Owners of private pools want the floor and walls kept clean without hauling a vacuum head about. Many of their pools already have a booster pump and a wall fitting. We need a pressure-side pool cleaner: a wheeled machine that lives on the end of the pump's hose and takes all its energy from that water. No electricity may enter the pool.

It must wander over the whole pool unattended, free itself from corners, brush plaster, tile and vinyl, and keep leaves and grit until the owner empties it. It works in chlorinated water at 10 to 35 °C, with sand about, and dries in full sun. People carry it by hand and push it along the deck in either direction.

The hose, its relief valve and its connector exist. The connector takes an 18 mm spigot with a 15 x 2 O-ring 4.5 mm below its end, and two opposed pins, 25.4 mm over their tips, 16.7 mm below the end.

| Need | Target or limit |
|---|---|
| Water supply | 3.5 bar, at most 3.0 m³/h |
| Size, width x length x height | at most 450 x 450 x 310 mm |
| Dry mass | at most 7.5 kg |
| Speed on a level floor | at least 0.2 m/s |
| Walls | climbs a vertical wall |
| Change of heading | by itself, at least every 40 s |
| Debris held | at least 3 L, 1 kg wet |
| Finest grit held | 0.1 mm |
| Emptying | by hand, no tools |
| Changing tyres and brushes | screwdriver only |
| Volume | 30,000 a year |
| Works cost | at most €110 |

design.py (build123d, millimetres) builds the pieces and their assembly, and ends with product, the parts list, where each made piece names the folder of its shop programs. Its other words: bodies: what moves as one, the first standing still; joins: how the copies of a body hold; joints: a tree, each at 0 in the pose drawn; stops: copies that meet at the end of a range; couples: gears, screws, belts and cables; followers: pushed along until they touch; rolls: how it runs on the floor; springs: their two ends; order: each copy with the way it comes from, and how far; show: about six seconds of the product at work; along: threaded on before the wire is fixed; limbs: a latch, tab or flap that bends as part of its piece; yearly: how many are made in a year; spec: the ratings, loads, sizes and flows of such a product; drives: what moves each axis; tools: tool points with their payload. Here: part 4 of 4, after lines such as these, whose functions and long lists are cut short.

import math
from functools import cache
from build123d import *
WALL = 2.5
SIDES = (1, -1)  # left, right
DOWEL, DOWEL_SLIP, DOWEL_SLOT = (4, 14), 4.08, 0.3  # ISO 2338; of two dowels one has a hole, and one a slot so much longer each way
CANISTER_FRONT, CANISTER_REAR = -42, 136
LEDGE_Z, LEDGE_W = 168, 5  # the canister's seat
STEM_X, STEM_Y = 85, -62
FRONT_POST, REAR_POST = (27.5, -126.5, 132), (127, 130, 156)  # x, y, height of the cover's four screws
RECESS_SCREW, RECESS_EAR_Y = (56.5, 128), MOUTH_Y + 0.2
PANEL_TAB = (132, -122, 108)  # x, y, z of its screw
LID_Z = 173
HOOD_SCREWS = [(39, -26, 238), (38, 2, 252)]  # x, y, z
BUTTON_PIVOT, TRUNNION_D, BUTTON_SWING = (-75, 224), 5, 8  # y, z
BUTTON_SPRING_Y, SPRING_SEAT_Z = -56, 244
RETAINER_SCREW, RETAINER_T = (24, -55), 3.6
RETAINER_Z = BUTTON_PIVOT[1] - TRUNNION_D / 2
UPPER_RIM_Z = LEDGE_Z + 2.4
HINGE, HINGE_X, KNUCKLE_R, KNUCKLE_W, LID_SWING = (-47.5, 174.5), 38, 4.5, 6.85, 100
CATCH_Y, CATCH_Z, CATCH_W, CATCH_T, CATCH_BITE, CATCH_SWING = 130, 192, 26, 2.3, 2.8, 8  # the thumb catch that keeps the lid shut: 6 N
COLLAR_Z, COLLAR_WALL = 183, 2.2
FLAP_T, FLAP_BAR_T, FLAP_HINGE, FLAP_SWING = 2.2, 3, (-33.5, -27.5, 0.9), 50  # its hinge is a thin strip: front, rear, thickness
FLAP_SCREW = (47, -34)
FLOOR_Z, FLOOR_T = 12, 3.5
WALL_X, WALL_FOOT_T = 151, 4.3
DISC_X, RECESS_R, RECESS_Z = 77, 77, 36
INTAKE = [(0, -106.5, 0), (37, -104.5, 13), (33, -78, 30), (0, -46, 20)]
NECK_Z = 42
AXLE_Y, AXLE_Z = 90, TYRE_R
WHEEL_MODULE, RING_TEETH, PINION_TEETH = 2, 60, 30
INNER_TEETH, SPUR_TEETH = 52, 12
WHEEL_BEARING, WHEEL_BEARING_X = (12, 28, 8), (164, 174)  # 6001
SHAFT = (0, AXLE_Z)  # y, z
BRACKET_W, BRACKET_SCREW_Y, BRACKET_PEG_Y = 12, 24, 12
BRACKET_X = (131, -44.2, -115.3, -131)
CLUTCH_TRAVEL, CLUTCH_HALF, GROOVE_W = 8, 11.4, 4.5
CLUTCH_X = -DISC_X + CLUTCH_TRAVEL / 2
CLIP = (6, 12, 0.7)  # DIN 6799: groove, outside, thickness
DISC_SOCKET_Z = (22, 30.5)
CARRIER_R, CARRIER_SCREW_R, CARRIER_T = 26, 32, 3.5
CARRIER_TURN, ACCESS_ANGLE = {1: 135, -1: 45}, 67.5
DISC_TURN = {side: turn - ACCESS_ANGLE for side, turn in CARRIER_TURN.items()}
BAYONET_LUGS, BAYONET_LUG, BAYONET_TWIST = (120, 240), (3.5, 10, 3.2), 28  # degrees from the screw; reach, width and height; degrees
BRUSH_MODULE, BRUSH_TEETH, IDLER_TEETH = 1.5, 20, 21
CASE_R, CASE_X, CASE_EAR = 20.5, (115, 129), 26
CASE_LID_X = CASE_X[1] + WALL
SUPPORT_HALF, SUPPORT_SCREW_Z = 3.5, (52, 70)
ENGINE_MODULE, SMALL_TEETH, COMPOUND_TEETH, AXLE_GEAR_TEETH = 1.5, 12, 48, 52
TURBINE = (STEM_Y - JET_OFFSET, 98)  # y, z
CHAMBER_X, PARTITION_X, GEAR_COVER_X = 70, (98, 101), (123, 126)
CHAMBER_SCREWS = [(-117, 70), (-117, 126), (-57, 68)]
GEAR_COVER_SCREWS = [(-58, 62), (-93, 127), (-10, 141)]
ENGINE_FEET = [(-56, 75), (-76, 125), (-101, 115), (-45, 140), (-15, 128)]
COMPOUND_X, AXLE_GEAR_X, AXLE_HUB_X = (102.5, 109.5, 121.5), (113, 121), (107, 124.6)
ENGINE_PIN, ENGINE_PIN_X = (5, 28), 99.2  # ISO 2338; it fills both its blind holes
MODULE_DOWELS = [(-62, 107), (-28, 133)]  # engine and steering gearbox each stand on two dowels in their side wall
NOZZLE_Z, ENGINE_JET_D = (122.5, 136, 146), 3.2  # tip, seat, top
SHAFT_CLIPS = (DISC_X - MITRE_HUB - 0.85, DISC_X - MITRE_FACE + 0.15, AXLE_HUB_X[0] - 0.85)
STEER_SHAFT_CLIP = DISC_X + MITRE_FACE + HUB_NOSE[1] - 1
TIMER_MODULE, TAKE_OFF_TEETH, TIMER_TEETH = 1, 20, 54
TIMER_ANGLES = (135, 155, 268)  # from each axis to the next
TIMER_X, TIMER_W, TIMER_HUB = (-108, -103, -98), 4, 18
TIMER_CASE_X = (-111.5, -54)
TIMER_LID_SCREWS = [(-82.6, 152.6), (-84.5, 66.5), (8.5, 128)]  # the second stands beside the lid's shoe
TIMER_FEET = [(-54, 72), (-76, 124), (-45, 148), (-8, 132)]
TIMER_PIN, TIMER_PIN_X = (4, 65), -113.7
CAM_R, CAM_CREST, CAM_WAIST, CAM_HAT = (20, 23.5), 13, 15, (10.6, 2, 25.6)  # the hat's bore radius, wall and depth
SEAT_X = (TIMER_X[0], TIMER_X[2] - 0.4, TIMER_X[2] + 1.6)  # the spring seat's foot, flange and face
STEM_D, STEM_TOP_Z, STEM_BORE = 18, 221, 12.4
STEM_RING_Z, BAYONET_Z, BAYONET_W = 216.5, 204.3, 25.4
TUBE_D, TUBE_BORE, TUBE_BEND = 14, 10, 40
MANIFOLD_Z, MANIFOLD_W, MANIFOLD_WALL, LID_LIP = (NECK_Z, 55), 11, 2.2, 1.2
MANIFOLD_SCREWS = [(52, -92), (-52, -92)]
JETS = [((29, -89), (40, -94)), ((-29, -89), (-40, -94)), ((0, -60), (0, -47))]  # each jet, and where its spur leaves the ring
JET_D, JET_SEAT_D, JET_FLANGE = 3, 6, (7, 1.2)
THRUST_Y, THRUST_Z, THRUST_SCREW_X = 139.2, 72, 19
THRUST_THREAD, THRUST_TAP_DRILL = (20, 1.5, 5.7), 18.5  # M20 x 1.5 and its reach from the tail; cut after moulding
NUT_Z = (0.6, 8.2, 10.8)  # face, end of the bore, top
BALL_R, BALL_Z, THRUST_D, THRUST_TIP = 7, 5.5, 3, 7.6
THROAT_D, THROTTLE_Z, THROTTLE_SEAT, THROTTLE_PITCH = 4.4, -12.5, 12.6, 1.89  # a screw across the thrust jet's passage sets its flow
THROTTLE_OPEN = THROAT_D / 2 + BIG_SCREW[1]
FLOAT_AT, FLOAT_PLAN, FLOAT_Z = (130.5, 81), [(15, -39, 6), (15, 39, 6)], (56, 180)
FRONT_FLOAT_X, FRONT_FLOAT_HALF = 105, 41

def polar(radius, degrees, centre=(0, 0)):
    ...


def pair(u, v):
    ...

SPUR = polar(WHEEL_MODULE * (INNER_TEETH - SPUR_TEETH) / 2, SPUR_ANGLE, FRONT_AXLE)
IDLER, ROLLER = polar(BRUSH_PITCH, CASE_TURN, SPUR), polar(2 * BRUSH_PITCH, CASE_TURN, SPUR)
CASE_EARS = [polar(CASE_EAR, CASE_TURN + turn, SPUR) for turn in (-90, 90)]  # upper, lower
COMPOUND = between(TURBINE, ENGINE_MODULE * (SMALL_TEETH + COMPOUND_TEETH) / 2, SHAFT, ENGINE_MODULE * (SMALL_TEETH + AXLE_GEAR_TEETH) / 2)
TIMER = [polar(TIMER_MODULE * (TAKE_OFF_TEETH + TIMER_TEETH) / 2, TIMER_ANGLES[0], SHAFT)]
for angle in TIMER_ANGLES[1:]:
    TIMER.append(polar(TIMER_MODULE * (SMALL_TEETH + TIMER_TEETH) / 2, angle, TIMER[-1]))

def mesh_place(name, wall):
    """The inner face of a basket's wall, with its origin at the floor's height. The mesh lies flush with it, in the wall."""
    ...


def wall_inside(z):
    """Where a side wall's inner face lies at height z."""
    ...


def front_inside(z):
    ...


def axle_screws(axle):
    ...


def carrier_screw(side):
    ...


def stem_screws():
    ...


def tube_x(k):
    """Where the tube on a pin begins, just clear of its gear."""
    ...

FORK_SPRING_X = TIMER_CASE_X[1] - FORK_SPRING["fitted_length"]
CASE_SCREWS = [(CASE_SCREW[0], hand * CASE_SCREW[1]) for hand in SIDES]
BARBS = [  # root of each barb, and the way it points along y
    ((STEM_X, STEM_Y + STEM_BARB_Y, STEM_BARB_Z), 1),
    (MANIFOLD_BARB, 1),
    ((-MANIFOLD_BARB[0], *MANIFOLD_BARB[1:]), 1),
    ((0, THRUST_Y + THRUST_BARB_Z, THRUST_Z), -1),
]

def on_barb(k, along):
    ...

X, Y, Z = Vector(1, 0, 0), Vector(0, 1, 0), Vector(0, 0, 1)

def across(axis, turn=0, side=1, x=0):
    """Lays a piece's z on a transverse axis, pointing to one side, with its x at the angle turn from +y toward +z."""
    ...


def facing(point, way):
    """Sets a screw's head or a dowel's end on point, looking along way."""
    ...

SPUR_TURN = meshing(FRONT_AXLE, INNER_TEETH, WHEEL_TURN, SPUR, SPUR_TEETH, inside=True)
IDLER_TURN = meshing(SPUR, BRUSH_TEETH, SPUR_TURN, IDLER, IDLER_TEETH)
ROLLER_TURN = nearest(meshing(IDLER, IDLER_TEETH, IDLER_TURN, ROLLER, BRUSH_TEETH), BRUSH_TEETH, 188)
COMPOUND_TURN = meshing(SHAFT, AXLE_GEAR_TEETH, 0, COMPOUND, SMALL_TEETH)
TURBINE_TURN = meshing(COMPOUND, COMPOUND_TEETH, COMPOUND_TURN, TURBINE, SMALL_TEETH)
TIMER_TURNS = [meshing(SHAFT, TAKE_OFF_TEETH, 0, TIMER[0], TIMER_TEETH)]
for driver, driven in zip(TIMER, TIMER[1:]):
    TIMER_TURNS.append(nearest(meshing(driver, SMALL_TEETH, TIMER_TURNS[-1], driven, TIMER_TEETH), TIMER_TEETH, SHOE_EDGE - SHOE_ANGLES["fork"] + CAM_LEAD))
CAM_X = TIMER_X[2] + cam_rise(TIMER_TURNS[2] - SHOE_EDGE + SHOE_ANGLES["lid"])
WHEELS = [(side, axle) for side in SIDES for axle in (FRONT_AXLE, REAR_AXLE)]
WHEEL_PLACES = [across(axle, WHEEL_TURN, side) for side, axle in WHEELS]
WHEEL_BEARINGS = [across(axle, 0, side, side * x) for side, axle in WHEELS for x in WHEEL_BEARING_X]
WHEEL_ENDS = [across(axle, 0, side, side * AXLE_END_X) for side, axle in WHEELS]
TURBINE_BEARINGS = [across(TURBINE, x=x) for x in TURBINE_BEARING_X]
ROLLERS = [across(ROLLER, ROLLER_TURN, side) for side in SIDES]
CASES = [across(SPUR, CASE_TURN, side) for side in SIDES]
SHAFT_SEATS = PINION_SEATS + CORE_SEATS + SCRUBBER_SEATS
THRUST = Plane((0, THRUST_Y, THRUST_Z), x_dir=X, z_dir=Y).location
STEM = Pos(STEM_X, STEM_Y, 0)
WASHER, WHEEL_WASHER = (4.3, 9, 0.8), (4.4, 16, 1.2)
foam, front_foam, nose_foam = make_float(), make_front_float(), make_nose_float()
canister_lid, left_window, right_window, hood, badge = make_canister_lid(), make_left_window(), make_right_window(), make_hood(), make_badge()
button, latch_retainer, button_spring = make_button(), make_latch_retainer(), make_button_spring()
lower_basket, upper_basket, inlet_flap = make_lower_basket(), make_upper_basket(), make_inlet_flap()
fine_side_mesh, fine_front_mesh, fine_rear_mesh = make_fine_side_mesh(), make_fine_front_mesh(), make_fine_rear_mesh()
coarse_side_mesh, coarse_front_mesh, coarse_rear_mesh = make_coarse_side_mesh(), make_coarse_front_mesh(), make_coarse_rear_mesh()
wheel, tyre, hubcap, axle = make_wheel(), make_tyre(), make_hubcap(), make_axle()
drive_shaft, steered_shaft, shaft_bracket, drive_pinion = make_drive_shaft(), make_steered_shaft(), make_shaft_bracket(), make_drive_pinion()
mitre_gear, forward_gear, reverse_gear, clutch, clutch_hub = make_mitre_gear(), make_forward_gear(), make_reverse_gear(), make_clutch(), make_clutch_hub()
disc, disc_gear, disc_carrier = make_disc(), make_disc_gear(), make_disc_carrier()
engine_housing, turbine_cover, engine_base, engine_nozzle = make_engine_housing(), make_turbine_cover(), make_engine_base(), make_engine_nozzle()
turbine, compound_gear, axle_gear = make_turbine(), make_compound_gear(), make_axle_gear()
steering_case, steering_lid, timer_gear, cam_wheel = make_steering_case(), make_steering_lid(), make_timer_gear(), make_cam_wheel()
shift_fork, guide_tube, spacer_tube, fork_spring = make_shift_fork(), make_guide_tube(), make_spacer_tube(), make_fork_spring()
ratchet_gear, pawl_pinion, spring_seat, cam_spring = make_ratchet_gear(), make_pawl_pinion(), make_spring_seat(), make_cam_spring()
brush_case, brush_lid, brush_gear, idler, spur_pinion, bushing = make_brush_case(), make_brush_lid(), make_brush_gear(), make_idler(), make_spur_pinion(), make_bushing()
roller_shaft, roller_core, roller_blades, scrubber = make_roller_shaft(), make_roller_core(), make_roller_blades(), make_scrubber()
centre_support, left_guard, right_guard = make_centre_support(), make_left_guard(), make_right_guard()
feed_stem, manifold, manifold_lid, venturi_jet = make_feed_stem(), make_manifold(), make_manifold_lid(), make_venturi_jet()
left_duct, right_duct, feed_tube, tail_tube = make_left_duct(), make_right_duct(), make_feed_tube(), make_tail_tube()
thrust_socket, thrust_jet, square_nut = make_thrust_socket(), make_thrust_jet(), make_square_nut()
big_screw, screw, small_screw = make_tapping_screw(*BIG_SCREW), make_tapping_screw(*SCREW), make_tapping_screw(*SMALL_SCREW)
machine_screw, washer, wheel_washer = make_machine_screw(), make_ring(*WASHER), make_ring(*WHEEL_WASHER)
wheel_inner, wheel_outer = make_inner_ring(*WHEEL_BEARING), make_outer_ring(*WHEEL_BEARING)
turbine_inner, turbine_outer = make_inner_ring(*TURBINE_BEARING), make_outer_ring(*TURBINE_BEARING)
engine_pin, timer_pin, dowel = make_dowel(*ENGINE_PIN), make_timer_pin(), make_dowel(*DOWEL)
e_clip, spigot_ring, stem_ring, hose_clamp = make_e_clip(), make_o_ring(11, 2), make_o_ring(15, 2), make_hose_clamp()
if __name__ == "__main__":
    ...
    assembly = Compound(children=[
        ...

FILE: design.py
        *[Pos(x, y, 0) * foam for x, y in pair(*FLOAT_AT)],  # Float
        *[Pos(side * FRONT_FLOAT_X, 0, 0) * front_foam for side in SIDES],  # Front float
        Location() * nose_foam,  # Nose float-1
        *[facing((side * x, y, z - FLOOR_T), -Z) * big_screw for x, y, z in (FRONT_POST, REAR_POST) for side in SIDES],  # Cover screw
        *[facing((x, y, PANEL_TAB[2] + WALL + 0.06), Z) * screw for x, y in pair(*PANEL_TAB[:2])],  # Panel screw
        *[facing((x, RECESS_EAR_Y + 2.2, z), Y) * small_screw for x, z in pair(*RECESS_SCREW)],  # Recess screw

        Location() * canister_lid,  # Canister lid-1
        Location() * left_window,  # Left window-1
        Location() * right_window,  # Right window-1
        Location() * hood,  # Hood-1
        Location() * badge,  # Badge-1
        Location() * button,  # Button-1
        Location() * latch_retainer,  # Latch retainer-1
        Pos(0, BUTTON_SPRING_Y, RETAINER_Z + WALL) * button_spring,  # Button spring-1
        Location() * lower_basket,  # Lower basket-1
        Location() * upper_basket,  # Upper basket-1
        *[mesh_place("lower", wall).location * fine_side_mesh for wall in ("left", "right")],  # Fine side mesh
        mesh_place("lower", "front").location * fine_front_mesh,  # Fine front mesh-1
        mesh_place("lower", "rear").location * fine_rear_mesh,  # Fine rear mesh-1
        *[mesh_place("upper", wall).location * coarse_side_mesh for wall in ("left", "right")],  # Coarse side mesh
        mesh_place("upper", "front").location * coarse_front_mesh,  # Coarse front mesh-1
        mesh_place("upper", "rear").location * coarse_rear_mesh,  # Coarse rear mesh-1
        Location() * inlet_flap,  # Inlet flap-1
        *[facing((x, y, COLLAR_Z + FLAP_BAR_T), Z) * small_screw for x, y in pair(*FLAP_SCREW)],  # Flap screw
        *[across(HINGE, 0, side, side * (HINGE_X - DOWEL[1] / 2)) * dowel for side in SIDES],  # Hinge pin
        *[facing((side * x, y, z - WALL), -Z) * screw for x, y, z in HOOD_SCREWS for side in SIDES],  # Hood screw
        *[facing((x, y, RETAINER_Z - RETAINER_T), -Z) * screw for x, y in pair(*RETAINER_SCREW)],  # Retainer screw

        *[place * wheel for place in WHEEL_PLACES],  # Wheel
        *[place * tyre for place in WHEEL_PLACES],  # Tyre
        *[place * hubcap for place in WHEEL_PLACES],  # Hubcap
        *[across(centre, 90 - 90 * side, side) * axle for side, centre in WHEELS],  # Axle
        *[place * wheel_inner for place in WHEEL_BEARINGS],  # Wheel bearing inner ring
        *[place * wheel_outer for place in WHEEL_BEARINGS],  # Wheel bearing outer ring
        *[place * wheel_washer for place in WHEEL_ENDS],  # Wheel washer
        *[place * Pos(0, 0, WHEEL_WASHER[2]) * big_screw for place in WHEEL_ENDS],  # Wheel screw
        *[facing((side * wall_inside(z), y, z), -side * X) * screw for side, centre in WHEELS for y, z in axle_screws(centre)],  # Axle screw

        across(SHAFT) * drive_shaft,  # Drive shaft-1
        across(SHAFT, side=-1) * steered_shaft,  # Steered shaft-1
        *[Pos(x, 0, 0) * shaft_bracket for x in BRACKET_X],  # Shaft bracket
        *[across(SHAFT, side=side) * drive_pinion for side in SIDES],  # Drive pinion
        across(SHAFT) * axle_gear,  # Axle gear-1
        across(SHAFT, x=DISC_X) * mitre_gear,  # Mitre gear-1
        across(SHAFT, side=-1, x=-DISC_X) * forward_gear,  # Forward gear-1
        across(SHAFT, x=-DISC_X) * reverse_gear,  # Reverse gear-1
        across(SHAFT, x=CLUTCH_X) * clutch,  # Clutch-1
        across(SHAFT, x=-DISC_X) * clutch_hub,  # Clutch hub-1
        *[across(SHAFT, -90, x=x) * e_clip for x in (*SHAFT_CLIPS, -STEER_SHAFT_CLIP - CLIP[2])],  # E-clip
        *[place * washer for place in SHAFT_SEATS],  # Shaft washer
        *[place * Pos(0, 0, WASHER[2]) * machine_screw for place in SHAFT_SEATS],  # Shaft screw
        *[facing((x, side * BRACKET_SCREW_Y, RECESS_Z), -Z) * screw for x in BRACKET_X for side in SIDES],  # Bracket screw

        *[Pos(side * DISC_X, 0, 0) * Rot(0, 0, DISC_TURN[side]) * disc for side in SIDES],  # Disc
        *[Pos(side * DISC_X, 0, AXLE_Z) * Rot(0, 0, DISC_TURN[side]) * disc_gear for side in SIDES],  # Disc gear
        *[Pos(side * DISC_X, 0, 0) * Rot(0, 0, CARRIER_TURN[side]) * disc_carrier for side in SIDES],  # Disc carrier
        *[facing((side * DISC_X, 0, DISC_SOCKET_Z[1] + WALL), Z) * screw for side in SIDES],  # Disc screw
        *[facing((*carrier_screw(side), RECESS_Z - CARRIER_T), -Z) * screw for side in SIDES],  # Carrier screw

        Location() * engine_housing,  # Engine housing-1
        Location() * turbine_cover,  # Turbine cover-1
        Location() * engine_base,  # Engine base-1
        STEM * engine_nozzle,  # Engine nozzle-1
        across(TURBINE, TURBINE_TURN) * turbine,  # Turbine-1
        across(COMPOUND, COMPOUND_TURN) * compound_gear,  # Compound gear-1
        across(COMPOUND, x=ENGINE_PIN_X) * engine_pin,  # Engine pin-1
        *[place * turbine_inner for place in TURBINE_BEARINGS],  # Turbine bearing inner ring
        *[place * turbine_outer for place in TURBINE_BEARINGS],  # Turbine bearing outer ring
        *[facing((CHAMBER_X - WALL, *at), -X) * screw for at in CHAMBER_SCREWS],  # Turbine cover screw
        *[facing((GEAR_COVER_X[1], *at), X) * screw for at in GEAR_COVER_SCREWS],  # Engine base screw
        *[facing((WALL_X, *at), X) * screw for at in ENGINE_FEET],  # Engine screw

        Location() * steering_case,  # Steering case-1
        Location() * steering_lid,  # Steering lid-1
        across(TIMER[0], TIMER_TURNS[0], x=TIMER_X[0]) * ratchet_gear,  # Ratchet gear-1
        across(TIMER[0], TIMER_TURNS[0], x=TIMER_X[0]) * pawl_pinion,  # Pawl pinion-1
        across(TIMER[1], TIMER_TURNS[1], x=TIMER_X[1]) * timer_gear,  # Timer gear-1
        across(TIMER[2], TIMER_TURNS[2], x=CAM_X) * cam_wheel,  # Cam wheel-1
        across(TIMER[2]) * spring_seat,  # Spring seat-1
        across(TIMER[2], x=SEAT_X[2]) * cam_spring,  # Cam spring-1
        Location() * shift_fork,  # Shift fork-1
        across(TIMER[0], x=FORK_SPRING_X) * fork_spring,  # Fork spring-1
        *[across(pin, x=TIMER_PIN_X) * timer_pin for pin in TIMER],  # Timer pin
        across(TIMER[0], x=tube_x(0)) * guide_tube,  # Guide tube-1
        across(TIMER[1], x=tube_x(1)) * spacer_tube,  # Spacer tube-1
        *[facing((TIMER_CASE_X[1] + WALL, *at), X) * screw for at in TIMER_LID_SCREWS],  # Steering lid screw
        *[facing((-WALL_X, *at), -X) * screw for at in TIMER_FEET],  # Steering screw
        *[facing((side * WALL_X, *at), -side * X) * dowel for side in SIDES for at in MODULE_DOWELS],  # Module dowel

        *[place * brush_case for place in CASES],  # Brush case
        *[place * brush_lid for place in CASES],  # Brush lid
        *[across(centre, turn, side) * brush_gear for centre, turn in ((SPUR, SPUR_TURN), (ROLLER, ROLLER_TURN)) for side in SIDES],  # Brush gear
        *[across(IDLER, IDLER_TURN, side) * idler for side in SIDES],  # Idler
        *[across(IDLER, 0, side, side * (CASE_X[0] + 1.25)) * dowel for side in SIDES],  # Idler pin
        *[across(SPUR, SPUR_TURN, side) * spur_pinion for side in SIDES],  # Spur pinion
        *[across(SPUR, side=side) * bushing for side in SIDES],  # Bushing
        *[place * roller_shaft for place in ROLLERS],  # Roller shaft
        *[place * roller_core for place in ROLLERS],  # Roller core
        *[place * roller_blades for place in ROLLERS],  # Roller blades
        *[place * scrubber for place in ROLLERS],  # Scrubber
        Location() * centre_support,  # Centre support-1
        Location() * left_guard,  # Left guard-1
        Location() * right_guard,  # Right guard-1
        *[place * Pos(*at, CASE_LID_X) * small_screw for place in CASES for at in CASE_SCREWS],  # Brush lid screw
        *[facing((side * x, *at), side * X) * big_screw for side in SIDES for x, at in zip((CASE_LID_X + WALL, CASE_LID_X), CASE_EARS)],  # Brush case screw
        *[facing((0, front_inside(z), z), Y) * screw for z in SUPPORT_SCREW_Z],  # Support screw

        STEM * feed_stem,  # Feed stem-1
        STEM * Pos(0, 0, NOZZLE_Z[2] - 3.65) * spigot_ring,  # Engine O-ring-1
        STEM * Pos(0, 0, STEM_RING_Z) * stem_ring,  # Stem O-ring-1
        *[facing((*at, NOZZLE_Z[2] + 3.2), Z) * screw for at in stem_screws()],  # Stem screw
        Location() * manifold,  # Manifold-1
        Location() * manifold_lid,  # Manifold lid-1
        *[Pos(*jet, MANIFOLD_Z[1]) * venturi_jet for jet, _ in JETS],  # Venturi jet
        Location() * left_duct,  # Left duct-1
        Location() * right_duct,  # Right duct-1
        *[facing((*at, NECK_Z + WALL), Z) * screw for at in MANIFOLD_SCREWS],  # Manifold screw
        THRUST * thrust_socket,  # Thrust socket-1
        THRUST * Pos(0, 0, BALL_Z) * thrust_jet,  # Thrust jet-1
        THRUST * square_nut,  # Square nut-1
        facing((0, THRUST_Y + THROTTLE_Z, THRUST_Z + THROTTLE_OPEN), Z) * big_screw,  # Throttle screw-1
        *[THRUST * Pos(*at, 0) * screw for at in pair(THRUST_SCREW_X, 0)],  # Socket screw
        Location() * feed_tube,  # Feed tube-1
        Location() * tail_tube,  # Tail tube-1
        *[Plane(on_barb(k, 6), x_dir=-X if k == 0 else Z, z_dir=Y).location * hose_clamp for k in range(len(BARBS))],  # Hose clamp
    ])


# ================================================================ product
def copies(name, *numbers):
    return [f"{name}-{n}" for n in numbers]


def upto(name, count):
    return copies(name, *range(1, count + 1))


def made(material, finish, *names):
    return {name: {"folder": name.lower().replace(" ", "_"), "material": material, "finish": finish} for name in names}


def bought(what, *names, **more):
    return {name: {"bought": what, "finish": "stainless steel", "material": "stainless steel 316", **more} for name in names}


def hinge(name, axis, x, on="chassis"):
    return {"name": name, "type": "hinge", "on": on, "moves": name, "at": [x, *axis], "axis": [1, 0, 0]}


def geared(follows, drive, ratio, follower, driver):
    return {"follows": follows, "drive": drive, "ratio": ratio, "between": [follower, driver]}


def put(what, way=None, travel=0):
    step = {"put": [what] if isinstance(what, str) else what}
    return step | {"from": list(way), "travel": travel} if way else step


def group(name, *steps):
    return {"group": name, "steps": list(steps)}


BLUE, GREY, BLACK, WHITE = "#2f6fc4 plastic", "#a3a6a4 plastic", "#232325 plastic", "#eceae2 plastic"
ACETAL = "acetal (POM)"
HANDS = {1: "left", -1: "right"}
NUMBER = {1: 1, -1: 2}
FLOATS = [*upto("Float", 2), *upto("Front float", 2), "Nose float-1"]
MESH_PIECES = [f"{grade} {wall} mesh" for grade in ("Fine", "Coarse") for wall in ("side", "front", "rear")]
MESHES = {
    f"{basket} basket-1": [*upto(f"{grade} side mesh", 2), f"{grade} front mesh-1", f"{grade} rear mesh-1"] for basket, grade in (("Lower", "Fine"), ("Upper", "Coarse"))
}
WHEEL_NAMES = ["front left wheel", "rear left wheel", "front right wheel", "rear right wheel"]

pieces = {
    **made("PP-GF30", "#6c6f72 plastic", "Chassis"),
    **made("ASA", BLUE, "Top cover", "Canister lid", "Hood"),
    **made("ASA", "#1f4796 plastic", "Front recess", "Badge"),
    **made("ASA", GREY, "Front panel", "Hubcap"),
    **made("ABS", "#c9cacb plastic", "Button"),
    **made("copolyester", "clear", "Left window", "Right window"),
    **made("PP", "#9a9da0 plastic", "Lower basket"),
    **made("PP", BLACK, "Upper basket"),
    **made("fabric", "#d8dadc plastic", *MESH_PIECES),  # woven polyester
    **made("foam", "#e4e4e0 plastic", "Float", "Front float", "Nose float"),  # closed-cell polyethylene
    **made("TPU", "#2c2c2e plastic", "Tyre", "Roller blades", "Scrubber", "Inlet flap"),
    **made(
        ACETAL, BLACK, "Wheel", "Axle", "Drive pinion", "Spur pinion", "Roller core", "Feed stem", "Latch retainer", "Thrust socket", "Thrust jet",
        "Square nut",
    ),
    **made(
        ACETAL, WHITE, "Axle gear", "Mitre gear", "Forward gear", "Reverse gear", "Disc gear", "Clutch", "Turbine", "Compound gear", "Timer gear",
        "Ratchet gear", "Pawl pinion", "Cam wheel", "Spring seat",
    ),
    **made(ACETAL, WHITE, "Brush gear", "Idler", "Engine nozzle", "Venturi jet"),
    **made("HDPE", WHITE, "Bushing"),
    **made("PBT-GF30", BLACK, "Shaft bracket", "Clutch hub", "Disc carrier", "Engine housing", "Turbine cover", "Engine base", "Steering case", "Steering lid"),
    **made("PBT-GF30", BLACK, "Shift fork", "Brush case", "Brush lid", "Centre support"),  # acetal runs on these, never on acetal
    **made("PP-GF30", BLACK, "Disc", "Left guard", "Right guard"),
    **made("ABS", BLACK, "Manifold", "Manifold lid", "Left duct", "Right duct"),
    **made("stainless steel 316", "stainless steel", "Drive shaft", "Steered shaft", "Roller shaft", "Timer pin", "Guide tube", "Spacer tube"),
    **made("stainless steel 304", "stainless steel", "Fork spring", "Cam spring", "Button spring"),
    **bought("TAPPING 4.2x16", "Cover screw", "Wheel screw", "Brush case screw", "Throttle screw"),
    **bought(
        "TAPPING 3.5x13", "Panel screw", "Hood screw", "Retainer screw", "Axle screw", "Bracket screw", "Disc screw", "Carrier screw",
        "Turbine cover screw", "Engine base screw",
    ),
    **bought("TAPPING 3.5x13", "Engine screw", "Steering lid screw", "Steering screw", "Support screw", "Stem screw", "Manifold screw", "Socket screw"),
    **bought("TAPPING 2.9x9.5", "Recess screw", "Brush lid screw", "Flap screw"),
    **bought("ISO7045 M4x12 with a nylon locking patch", "Shaft screw"),
    **bought("ISO7089 M4", "Shaft washer"),
    **bought("penny washer 4.4 x 16 x 1.2", "Wheel washer", grams=1.8),
    **bought("DIN6799 6", "E-clip"),
    **bought("ISO2338 5x28", "Engine pin"),
    **bought("ISO2338 4x14", "Idler pin", "Module dowel", "Hinge pin"),
    **bought("ear clamp 13.2 to 15.7, band 7 x 0.6", "Hose clamp", grams=2),  # the tube swells to 15 over a barb
    **bought("ORING 11x2", "Engine O-ring", finish="black rubber", material="rubber EPDM"),
    **bought("ORING 15x2", "Stem O-ring", finish="black rubber", material="rubber EPDM"),
    **bought("polyurethane tube 14 x 10, 8 bar", "Feed tube", "Tail tube", finish="#dfe6ea plastic", material="TPU", tube=TUBE_D, flexible=True),
    **bought(
        "plastic ball bearing 6001, acetal races, glass balls", "Wheel bearing inner ring", "Wheel bearing outer ring", finish="#3b78c8 plastic",
        material=ACETAL, grams=2.6,
    ),
    **bought(
        "plastic ball bearing 6800, acetal races, glass balls", "Turbine bearing inner ring", "Turbine bearing outer ring", finish=WHITE,
        material=ACETAL, grams=0.7,
    ),
}
for name, male, start, end in (("Thrust socket", True, 0, THRUST_THREAD[2] - 1), ("Square nut", False, NUT_Z[0], THRUST_THREAD[2])):
    pieces[name]["threads"] = [{"male": male, "d": THRUST_THREAD[0], "pitch": THRUST_THREAD[1], "from": [0, 0, start], "to": [0, 0, end]}]
for name in MESH_PIECES:
    pieces[name]["flexible"] = True

bodies = {
    "chassis": ["Chassis-1"],
    "drive shaft": ["Drive shaft-1", "Axle gear-1", "Mitre gear-1", "Forward gear-1", "Drive pinion-1", "Shaft washer-1", "Shaft screw-1", *upto("E-clip", 3)],
    "steered shaft": ["Steered shaft-1", "Clutch hub-1", "Drive pinion-2", "Shaft washer-2", "Shaft screw-2", "E-clip-4"],
    "clutch": ["Clutch-1"],
    "fork": ["Shift fork-1"],
    "reverse gear": ["Reverse gear-1"],
    "first timer gear": ["Ratchet gear-1", "Pawl pinion-1"],  # as one while the turbine drives; rolled backward, the pinion stands still
    "second timer gear": ["Timer gear-1"],
    "cam spring": ["Spring seat-1", "Cam spring-1"],
    "cam": ["Cam wheel-1"],
    "compound gear": ["Compound gear-1"],
    "turbine": ["Turbine-1", *upto("Turbine bearing inner ring", 2)],
    "canister": [*MESHES, *(mesh for meshes in MESHES.values() for mesh in meshes), "Inlet flap-1", *upto("Flap screw", 2), *upto("Hinge pin", 2)],
    "lid": [
        *(f"{name}-1" for name in ("Canister lid", "Left window", "Right window", "Hood", "Badge", "Latch retainer", "Button spring")),
        *upto("Hood screw", 4),
        *upto("Retainer screw", 2),
    ],
    "button": ["Button-1"],
    "thrust jet": ["Thrust jet-1"],
    "throttle": ["Throttle screw-1"],
}
joins = [
    *([f"{side} window-1", "Canister lid-1", "glue"] for side in ("Left", "Right")),
    ["Badge-1", "Hood-1", "glue"],
    ["Upper basket-1", "Lower basket-1", "rests"],
    *([mesh, basket, "overmould"] for basket, meshes in MESHES.items() for mesh in meshes),
    *([pin, "Lower basket-1", "press"] for pin in upto("Hinge pin", 2)),
    *([pin, housing, "press"] for pin, housing in zip(upto("Module dowel", 4), ["Engine base-1"] * 2 + ["Steering case-1"] * 2)),
    ["Manifold lid-1", "Manifold-1", "weld"],  # ultrasonic
    ["Left duct-1", "Right duct-1", "glue"],
    *([f"{side} duct-1", "Manifold lid-1", "glue"] for side in ("Left", "Right")),
    *([jet, "Manifold lid-1", "press"] for jet in upto("Venturi jet", 3)),
    *([f"Hose clamp-{n}", tube, "clamp"] for n, tube in enumerate(["Feed tube-1"] * 2 + ["Tail tube-1"] * 2, 1)),
    *(
        [tube, barb_, "press"]
        for tube, barb_ in (("Feed tube-1", "Feed stem-1"), ("Feed tube-1", "Manifold-1"), ("Tail tube-1", "Manifold-1"), ("Tail tube-1", "Thrust socket-1"))
    ),
    *([foam_, "Top cover-1", "press"] for foam_ in FLOATS),
]
CANISTER_LIFT = 160
THROTTLE_SHUT, THROTTLE_OUT = (360 * lift / THROTTLE_PITCH for lift in (THROTTLE_SEAT - THROTTLE_OPEN, THROTTLE_SEAT - THROAT_D / 2))
joints = [
    hinge("drive shaft", SHAFT, BRACKET_X[0]),
    hinge("steered shaft", SHAFT, BRACKET_X[3]),
    hinge("reverse gear", SHAFT, BRACKET_X[2]),
    hinge("compound gear", COMPOUND, COMPOUND_X[1]),
    hinge("turbine", TURBINE, STEM_X),
    *(hinge(name, pin, x) for name, pin, x in zip(("first timer gear", "second timer gear"), TIMER, TIMER_X)),
    {**hinge("cam", TIMER[2], CAM_X), "moves": "cam spring"},
    {**hinge("cam float", TIMER[2], CAM_X, "cam spring"), "type": "slide", "moves": "cam", "range": [TIMER_X[2] - CAM_X, TIMER_X[2] + CLUTCH_TRAVEL - CAM_X]},
    {"name": "fork", "type": "slide", "on": "chassis", "moves": "fork", "at": [CLUTCH_X, *TIMER[0]], "axis": [1, 0, 0], "range": [-CLUTCH_TRAVEL, 0]},
    hinge("clutch", SHAFT, CLUTCH_X, "fork"),
    {
        "name": "canister", "type": "slide", "on": "chassis", "moves": "canister", "at": [0, 70, LEDGE_Z], "axis": [0, 0, 1], "range": [0, CANISTER_LIFT],
        "comes_out": True, "holds_by": "hand", "after": {"button": BUTTON_SWING},
    },
    {
        **hinge("lid", HINGE, HINGE_X, "canister"), "range": [0, LID_SWING], "holds_by": "hand",
        "after": {"canister": CANISTER_LIFT, "catch": CATCH_SWING},
    },
    {**hinge("button", BUTTON_PIVOT, 0, "lid"), "range": [0, BUTTON_SWING]},
    {
        "name": "thrust jet", "type": "ball", "on": "chassis", "moves": "thrust jet", "at": [0, THRUST_Y + BALL_Z, THRUST_Z], "axis": [0, 1, 0],
        "range": [-12, 12], "holds_by": ["Square nut-1", "Thrust jet-1"],
    },
    {
        "name": "throttle", "type": "screw", "on": "chassis", "moves": "throttle", "at": [0, THRUST_Y + THROTTLE_Z, THRUST_Z], "axis": [0, 0, 1],
        "pitch": THROTTLE_PITCH, "range": [THROTTLE_SHUT, THROTTLE_OUT], "comes_out": True,
    },
]
couples = [
    geared("compound gear", "drive shaft", -AXLE_GEAR_TEETH / SMALL_TEETH, "Compound gear-1", "Axle gear-1"),
    geared("turbine", "compound gear", -COMPOUND_TEETH / SMALL_TEETH, "Turbine-1", "Compound gear-1"),
    geared("left disc", "drive shaft", -1, "Disc gear-1", "Mitre gear-1"),
    geared("right disc", "drive shaft", 1, "Disc gear-2", "Forward gear-1"),
    geared("reverse gear", "right disc", -1, "Reverse gear-1", "Disc gear-2"),
    geared("first timer gear", "reverse gear", -TAKE_OFF_TEETH / TIMER_TEETH, "Ratchet gear-1", "Reverse gear-1"),
    geared("second timer gear", "first timer gear", -SMALL_TEETH / TIMER_TEETH, "Timer gear-1", "Pawl pinion-1"),
    geared("clutch", "drive shaft", 1, "Clutch-1", "Forward gear-1"),  # in forward; for the 1.8 s in reverse it is -1, through Reverse gear-1
    geared("steered shaft", "clutch", 1, "Clutch hub-1", "Clutch-1"),  # by bars between lugs, not teeth
    geared("cam", "second timer gear", -SMALL_TEETH / TIMER_TEETH, "Cam wheel-1", "Timer gear-1"),
]

for n, ((side, centre), name) in enumerate(zip(WHEELS, WHEEL_NAMES), 1):
    bodies[name] = [f"Wheel-{n}", f"Tyre-{n}", f"Hubcap-{n}", *copies("Wheel bearing outer ring", 2 * n - 1, 2 * n)]
    joins.append([f"Tyre-{n}", f"Wheel-{n}", "press"])  # stretched over the rim and its beads
    joins.append([f"Hubcap-{n}", f"Wheel-{n}", "snap"])
    joints.append(hinge(name, centre, side * WHEEL_BEARING_X[1]))
    couples.append(geared(name, "drive shaft" if side > 0 else "steered shaft", -PINION_TEETH / RING_TEETH, f"Wheel-{n}", f"Drive pinion-{NUMBER[side]}"))

for side, hand in HANDS.items():
    n = NUMBER[side]
    bodies[f"{hand} disc"] = [f"Disc-{n}", f"Disc gear-{n}", f"Disc screw-{n}"]
    bodies[f"{hand} spur"] = [f"Spur pinion-{n}", f"Brush gear-{n}"]
    bodies[f"{hand} idler"] = [f"Idler-{n}"]
    bodies[f"{hand} roller"] = [
        f"Roller shaft-{n}", f"Brush gear-{n + 2}", f"Roller core-{n}", f"Roller blades-{n}", f"Scrubber-{n}", *copies("Shaft washer", n + 2, n + 4),
        *copies("Shaft screw", n + 2, n + 4),
    ]
    joins.append([f"Roller blades-{n}", f"Roller core-{n}", "press"])  # stretched on over two keys
    joints.append({"name": f"{hand} disc", "type": "hinge", "on": "chassis", "moves": f"{hand} disc", "at": [side * DISC_X, 0, RECESS_Z], "axis": [0, 0, 1]})
    joints += [hinge(f"{hand} {name}", axis, side * sum(CASE_X) / 2) for name, axis in (("spur", SPUR), ("idler", IDLER), ("roller", ROLLER))]
    couples += [
        geared(f"{hand} spur", f"front {hand} wheel", INNER_TEETH / SPUR_TEETH, f"Spur pinion-{n}", f"Wheel-{2 * n - 1}"),
        geared(f"{hand} idler", f"{hand} spur", -BRUSH_TEETH / IDLER_TEETH, f"Idler-{n}", f"Brush gear-{n}"),
        geared(f"{hand} roller", f"{hand} idler", -IDLER_TEETH / BRUSH_TEETH, f"Brush gear-{n + 2}", f"Idler-{n}"),
    ]


def bearing(name, n):
    return [f"{name} bearing inner ring-{n}", f"{name} bearing outer ring-{n}"]

def disc_steps(side):
    n, name = NUMBER[side], f"{HANDS[side]} disc unit"
    unit = group(name, put(f"Disc carrier-{n}"), put(f"Disc gear-{n}", Z, 45), put(f"Disc-{n}", -Z, 20), put(f"Disc screw-{n}", Z, 55))
    twist = {"turn": {"at": [side * DISC_X, 0, RECESS_Z], "axis": [0, 0, 1], "angle": BAYONET_TWIST}}
    return [unit, put(f"@{name}", -Z, 75) | twist, put(f"Carrier screw-{n}", -Z, 45)]


def brush_steps(side):
    n, name, out = NUMBER[side], f"{HANDS[side]} brush unit", side * X
    unit = group(
        name,
        put(f"Brush case-{n}"),
        put([f"Idler pin-{n}", *copies("Brush gear", n, n + 2)], out, 20),
        put(f"Idler-{n}", out, 20),
        put(f"Brush lid-{n}", out, 10),
        put(copies("Brush lid screw", 2 * n - 1, 2 * n), out, 15),
        put(f"Roller shaft-{n}", out, 50),
        put(f"@{HANDS[side]} roller half", -out, 20),
        put(f"Shaft washer-{n + 2}", -out, 100),
        put(f"Shaft screw-{n + 2}", -out, 115),
    )
    return [
        group(f"{HANDS[side]} roller half", put(f"Roller core-{n}"), put(f"Roller blades-{n}", out, 110)),
        unit,
        put(f"@{name}", out, 170),
        put(f"{HANDS[side].title()} guard-1", out, 160),
        put(copies("Brush case screw", 2 * n - 1, 2 * n), out, 45),
        put(f"Scrubber-{n}", out, 30),
        put(f"Shaft washer-{n + 4}", out, 15),
        put(f"Shaft screw-{n + 4}", out, 30),
        put(f"Bushing-{n}", out, 30),
        put(f"Spur pinion-{n}", out, 45),
    ]


def wheel_steps(n):
    name, out = WHEEL_NAMES[n - 1], WHEELS[n - 1][0] * X
    unit = group(name, put(f"Wheel-{n}"), put(f"Tyre-{n}", out, 35), put(bearing("Wheel", 2 * n - 1), -out, 25), put(bearing("Wheel", 2 * n), out, 20))
    return [unit, put(f"@{name}", out, 40), put(f"Wheel washer-{n}", out, 15), put(f"Wheel screw-{n}", out, 30), put(f"Hubcap-{n}", out, 25)]


def tube_steps(tube, *clamps):
    return [
        {"put": [tube], "in_place": "threaded"},  # bent by hand and pushed onto its barbs
        {"put": copies("Hose clamp", *clamps), "in_place": "threaded"},  # they come on the tube, and their ears are pinched here
    ]


def basket_steps(basket):
    """The meshes lie on the mould's core, and the basket is moulded round them."""
    return [put(MESHES[basket]), put(basket, -Z, 135)]


def lifted(degrees, first):
    """Out of mesh along a slant, then straight up."""
    return [[0, *polar(first, degrees)], [0, 0, 120]]


order = [
    put("Chassis-1"),
    put(copies("Axle", 1, 2), X, 15),
    put(upto("Axle screw", 12)[:6], -X, 16),
    put(copies("Axle", 3, 4), -X, 15),
    put(upto("Axle screw", 12)[6:], X, 16),
    put("Centre support-1", -Y, 30),
    put(upto("Support screw", 2), Y, 16),
    put("Thrust socket-1", -Y, 15),
    put(upto("Socket screw", 2), Y, 30),
    put("Thrust jet-1", Y, 25),
    put("Square nut-1", Y, 25),
    put("Throttle screw-1", Z, 20),
    group("venturi", put("Manifold lid-1"), put(upto("Venturi jet", 3), -Z, 15), put("Manifold-1", -Z, 10)),
    put("@venturi", Z, 130),
    put(upto("Manifold screw", 2), Z, 130),
    *tube_steps("Tail tube-1", 3, 4),  # in the empty tub
    group(
        "drive line",
        put("Drive shaft-1"),
        put("E-clip-1", Z, 15),
        put("Mitre gear-1", X, 105),
        put(copies("E-clip", 2, 3), Z, 35),
        put("Axle gear-1", X, 45),
        put("Shaft bracket-2", -X, 20),
        put("Forward gear-1", -X, 25),
        put("Clutch hub-1", -X, 15),
        put("Clutch-1", -X, 40),
        put("Steered shaft-1", -X, 45),
        put("E-clip-4", Z, 15),
        put("Reverse gear-1", -X, 65),
        put("Shaft bracket-3", -X, 45),
        put("Shaft bracket-4", -X, 25),
        put("Shaft bracket-1", X, 25),
    ),
    put("@drive line", Z, 130),
    put(upto("Bracket screw", 8), -Z, 45),
    *(
        step
        for side, n in NUMBER.items() for step in (
            put(f"Drive pinion-{n}", side * X, 40), put(f"Shaft washer-{n}", side * X, 15), put(f"Shaft screw-{n}", side * X, 30),
        )
    ),
    group(
        "engine",
        put("Engine housing-1"),
        put("Turbine-1", -X, 60),
        put(bearing("Turbine", 1), -X, 10),
        put("Turbine cover-1", -X, 15),
        put(upto("Turbine cover screw", 3), -X, 20),
        put("Engine pin-1", X, 30),
        put("Compound gear-1", X, 30),
        put(bearing("Turbine", 2), X, 10),
        put("Engine base-1", X, 15),
        put(upto("Engine base screw", 3), X, 40),
        put("Engine nozzle-1", Z, 30),
    ),
    {"put": ["@engine"], "path": lifted(160, 6)},
    put(copies("Module dowel", 1, 2), X, 20),
    put(upto("Engine screw", 5), X, 20),
    group("stem", put("Feed stem-1"), put("Engine O-ring-1", -Z, 10), put("Stem O-ring-1", Z, 10)),
    put("@stem", Z, 40),
    put(upto("Stem screw", 2), Z, 80),
    *tube_steps("Feed tube-1", 1, 2),  # from the canister's empty bay; both ears lie open to the top until the duct is on
    group("duct", put("Left duct-1"), put("Right duct-1", -X, 20)),
    put("@duct", Z, 130),
    group(
        "steering gearbox",
        put("Steering case-1"),
        put(upto("Timer pin", 3), X, 65),
        put("Ratchet gear-1", X, 65),
        put("Pawl pinion-1", X, 65),
        put("Timer gear-1", X, 60),
        put("Spring seat-1", X, 65),
        put("Cam spring-1", X, 55),
        put("Cam wheel-1", X, 55),
        put(["Guide tube-1", "Spacer tube-1"], X, 50),
        put("Shift fork-1", X, 45),
        put("Fork spring-1", X, 25),
        put("Steering lid-1", X, 40),
        put(upto("Steering lid screw", 3), X, 20),
    ),
    {"put": ["@steering gearbox"], "path": lifted(TIMER_ANGLES[0], 14)},
    put(copies("Module dowel", 3, 4), -X, 20),
    put(upto("Steering screw", 4), -X, 20),
    *disc_steps(1),
    *disc_steps(-1),
    *brush_steps(1),
    *brush_steps(-1),
    *(step for n in range(1, 5) for step in wheel_steps(n)),
    group("front", put("Front panel-1"), put("Front recess-1", Y, 20), put(upto("Recess screw", 2), Y, 40)),
    put("@front", -Y, 50),
    put(upto("Panel screw", 2), Z, 70),
    group("cover", put("Top cover-1"), put(FLOATS, -Z, 40)),
    put("@cover", Z, 125),
    put(upto("Cover screw", 4), -Z, 160),
    group(
        "hood", put("Hood-1"), put("Badge-1", Z, 10), put("Button spring-1", -Z, 30), put("Button-1", -Z, 50), put("Latch retainer-1", -Z, 40),
        put(upto("Retainer screw", 2), -Z, 45),
    ),
    group("lower basket", *basket_steps("Lower basket-1")),
    group("upper basket", *basket_steps("Upper basket-1"), put("Inlet flap-1", Z, 15), put(upto("Flap screw", 2), Z, 20)),
    group("lid", put("Canister lid-1"), put("Left window-1", X, 20), put("Right window-1", -X, 20), put("@hood", Z, 30), put(upto("Hood screw", 4), -Z, 95)),
    group("canister", put("@lower basket"), put("@upper basket", Z, 130), put("@lid", Z, 45), put("Hinge pin-1", X, 70), put("Hinge pin-2", -X, 70)),
    put("@canister", Z, 200),  # the latch's lead-in swings the button aside
]

# Supply: water at 3.5 bar from the pool's booster pump, about 2.7 m3/h; there are no electrics.
# The stem divides it: the engine's jet of 3.2 takes 0.7 m3/h (70 W), and the feed tube leads the rest to the manifold, where 2.1 bar are left.
# Its three venturi jets of 3 (1.5 m3/h) draw 0.9 m/s through the duct; the tail tube goes on to the thrust jet of 3 (0.45 m3/h, 2.4 N).
# The flooded turbine churns 1.1 N m away at 30 wheel rpm, and more with the square of its speed, so a smooth floor's 0.5 N m lets it run up
# to 37 rpm. The timer is geared to the wheels: its runs and turns are the same at any speed.
# Stopping the pump stops the machine. The hose is left out, and with it the relief valve that trims the wheels' speed
SUPPLY_BAR = 3.5
OUTLETS = [
    ([STEM_X, STEM_Y, NOZZLE_Z[0] + 1], ENGINE_JET_D),
    *(([*jet, MANIFOLD_Z[1] + 8.5], JET_D) for jet, _ in JETS),
    ([0, THRUST_Y + BALL_Z + THRUST_TIP - 1, THRUST_Z], THRUST_D),
]
SUCTION = {  # from the intake into the canister
    "of": "water", "bar": 0.03, "in": [0, INTAKE[2][1], NECK_Z - 10], "out": [0, 60, LID_Z + 12], "bore": 30,
    "open": {"flap": FLAP_SWING}, "shut": {"flap": 0},
}
SHAFT_SPEED = 360  # degrees a second; the wheels make 30 rpm
product = {
    "name": "Pressure-side pool cleaner",
    "yearly": 30000,
    "pieces": pieces,
    "bodies": bodies,
    "joins": joins,
    "joints": joints,
    "couples": couples,
    "followers": [
        {"joint": "cam float", "between": ["Cam wheel-1", "Steering lid-1"], "toward": 1},
        {"joint": "fork", "between": ["Shift fork-1", "Cam wheel-1"], "toward": -1},
    ],
    "limbs": [
        {
            "name": "catch", "of": "Lower basket-1", "box": [[-CATCH_W, CATCH_Y - 2, UPPER_RIM_Z + 0.1], [CATCH_W, CANISTER_REAR, CATCH_Z + 15]],
            "at": [0, CATCH_Y + CATCH_T / 2, UPPER_RIM_Z], "axis": [1, 0, 0], "range": [0, CATCH_SWING],
        },
        {
            "name": "flap", "of": "Inlet flap-1", "box": [[-FLAP_SCREW[0] + 5, FLAP_HINGE[1] - 2, COLLAR_Z - 1], [FLAP_SCREW[0] - 5, 30, COLLAR_Z + 5]],
            "at": [0, FLAP_HINGE[1] - 2, COLLAR_Z + FLAP_HINGE[2] / 2], "axis": [1, 0, 0], "range": [0, FLAP_SWING],
        },
    ],
    "stops": [
        {"joint": "button", "at": 0, "between": ["Button-1", "Latch retainer-1"]},
        {"joint": "button", "at": BUTTON_SWING, "between": ["Button-1", "Hood-1"]},
        {"joint": "lid", "at": 0, "between": ["Canister lid-1", "Upper basket-1"]},
        {"joint": "lid", "at": LID_SWING, "between": ["Canister lid-1", "Lower basket-1"]},
        {"joint": "throttle", "at": THROTTLE_SHUT, "between": ["Throttle screw-1", "Thrust socket-1"]},
    ],
    "springs": [
        {"copy": "Fork spring-1", "from": ["fork", [FORK_SPRING_X, *TIMER[0]]], "to": ["chassis", [TIMER_CASE_X[1], *TIMER[0]]]},
        {"copy": "Button spring-1", "from": ["button", [0, BUTTON_SPRING_Y, RETAINER_Z + WALL]], "to": ["lid", [0, BUTTON_SPRING_Y, SPRING_SEAT_Z]]},
        {"copy": "Cam spring-1", "from": ["cam spring", [SEAT_X[2], *TIMER[2]]], "to": ["cam", [CAM_X + CAM_HAT[2], *TIMER[2]]]},
    ],
    "rolls": {"along": [0, -1, 0], "wheels": [[name, f"Tyre-{n}"] for n, name in enumerate(WHEEL_NAMES, 1)], "driven_by": WHEEL_NAMES[0]},
    "drives": [{  # from the jet's 5 N, less gears and churning
        "joint": "drive shaft", "by": ["Engine housing-1", "Turbine-1"], "rated": 1.3, "peak": 2.4, "speed": SHAFT_SPEED,
    }],
    "tools": [{"on": "Upper basket-1", "at": [0, 85, 120], "payload_kg": 1}],  # a canister of wet leaves, estimated
    "order": order,
    "show": [
        {"move": {"drive shaft": -4 * SHAFT_SPEED}, "seconds": 4, "steady": True}, {"move": {"button": BUTTON_SWING}, "seconds": 0.3},
        {"move": {"canister": CANISTER_LIFT}, "seconds": 1}, {"move": {"catch": CATCH_SWING}, "seconds": 0.2}, {"move": {"lid": 60}, "seconds": 0.8},
    ],
    "spec": {
        "size": [381, 393, 274],
        "grams": 6800,
        "flows": [{
            "of": "water", "bar": SUPPLY_BAR, "in": [STEM_X, STEM_Y, STEM_TOP_Z - 3], "out": mouth, "bore": bore,
        } for mouth, bore in OUTLETS] + [SUCTION],
        "loads": [{"joint": "drive shaft", "newton_metres": 2.8}, *({"in": name, "bar": SUPPLY_BAR} for name in ("Feed stem-1", "Manifold-1"))],
    },
}
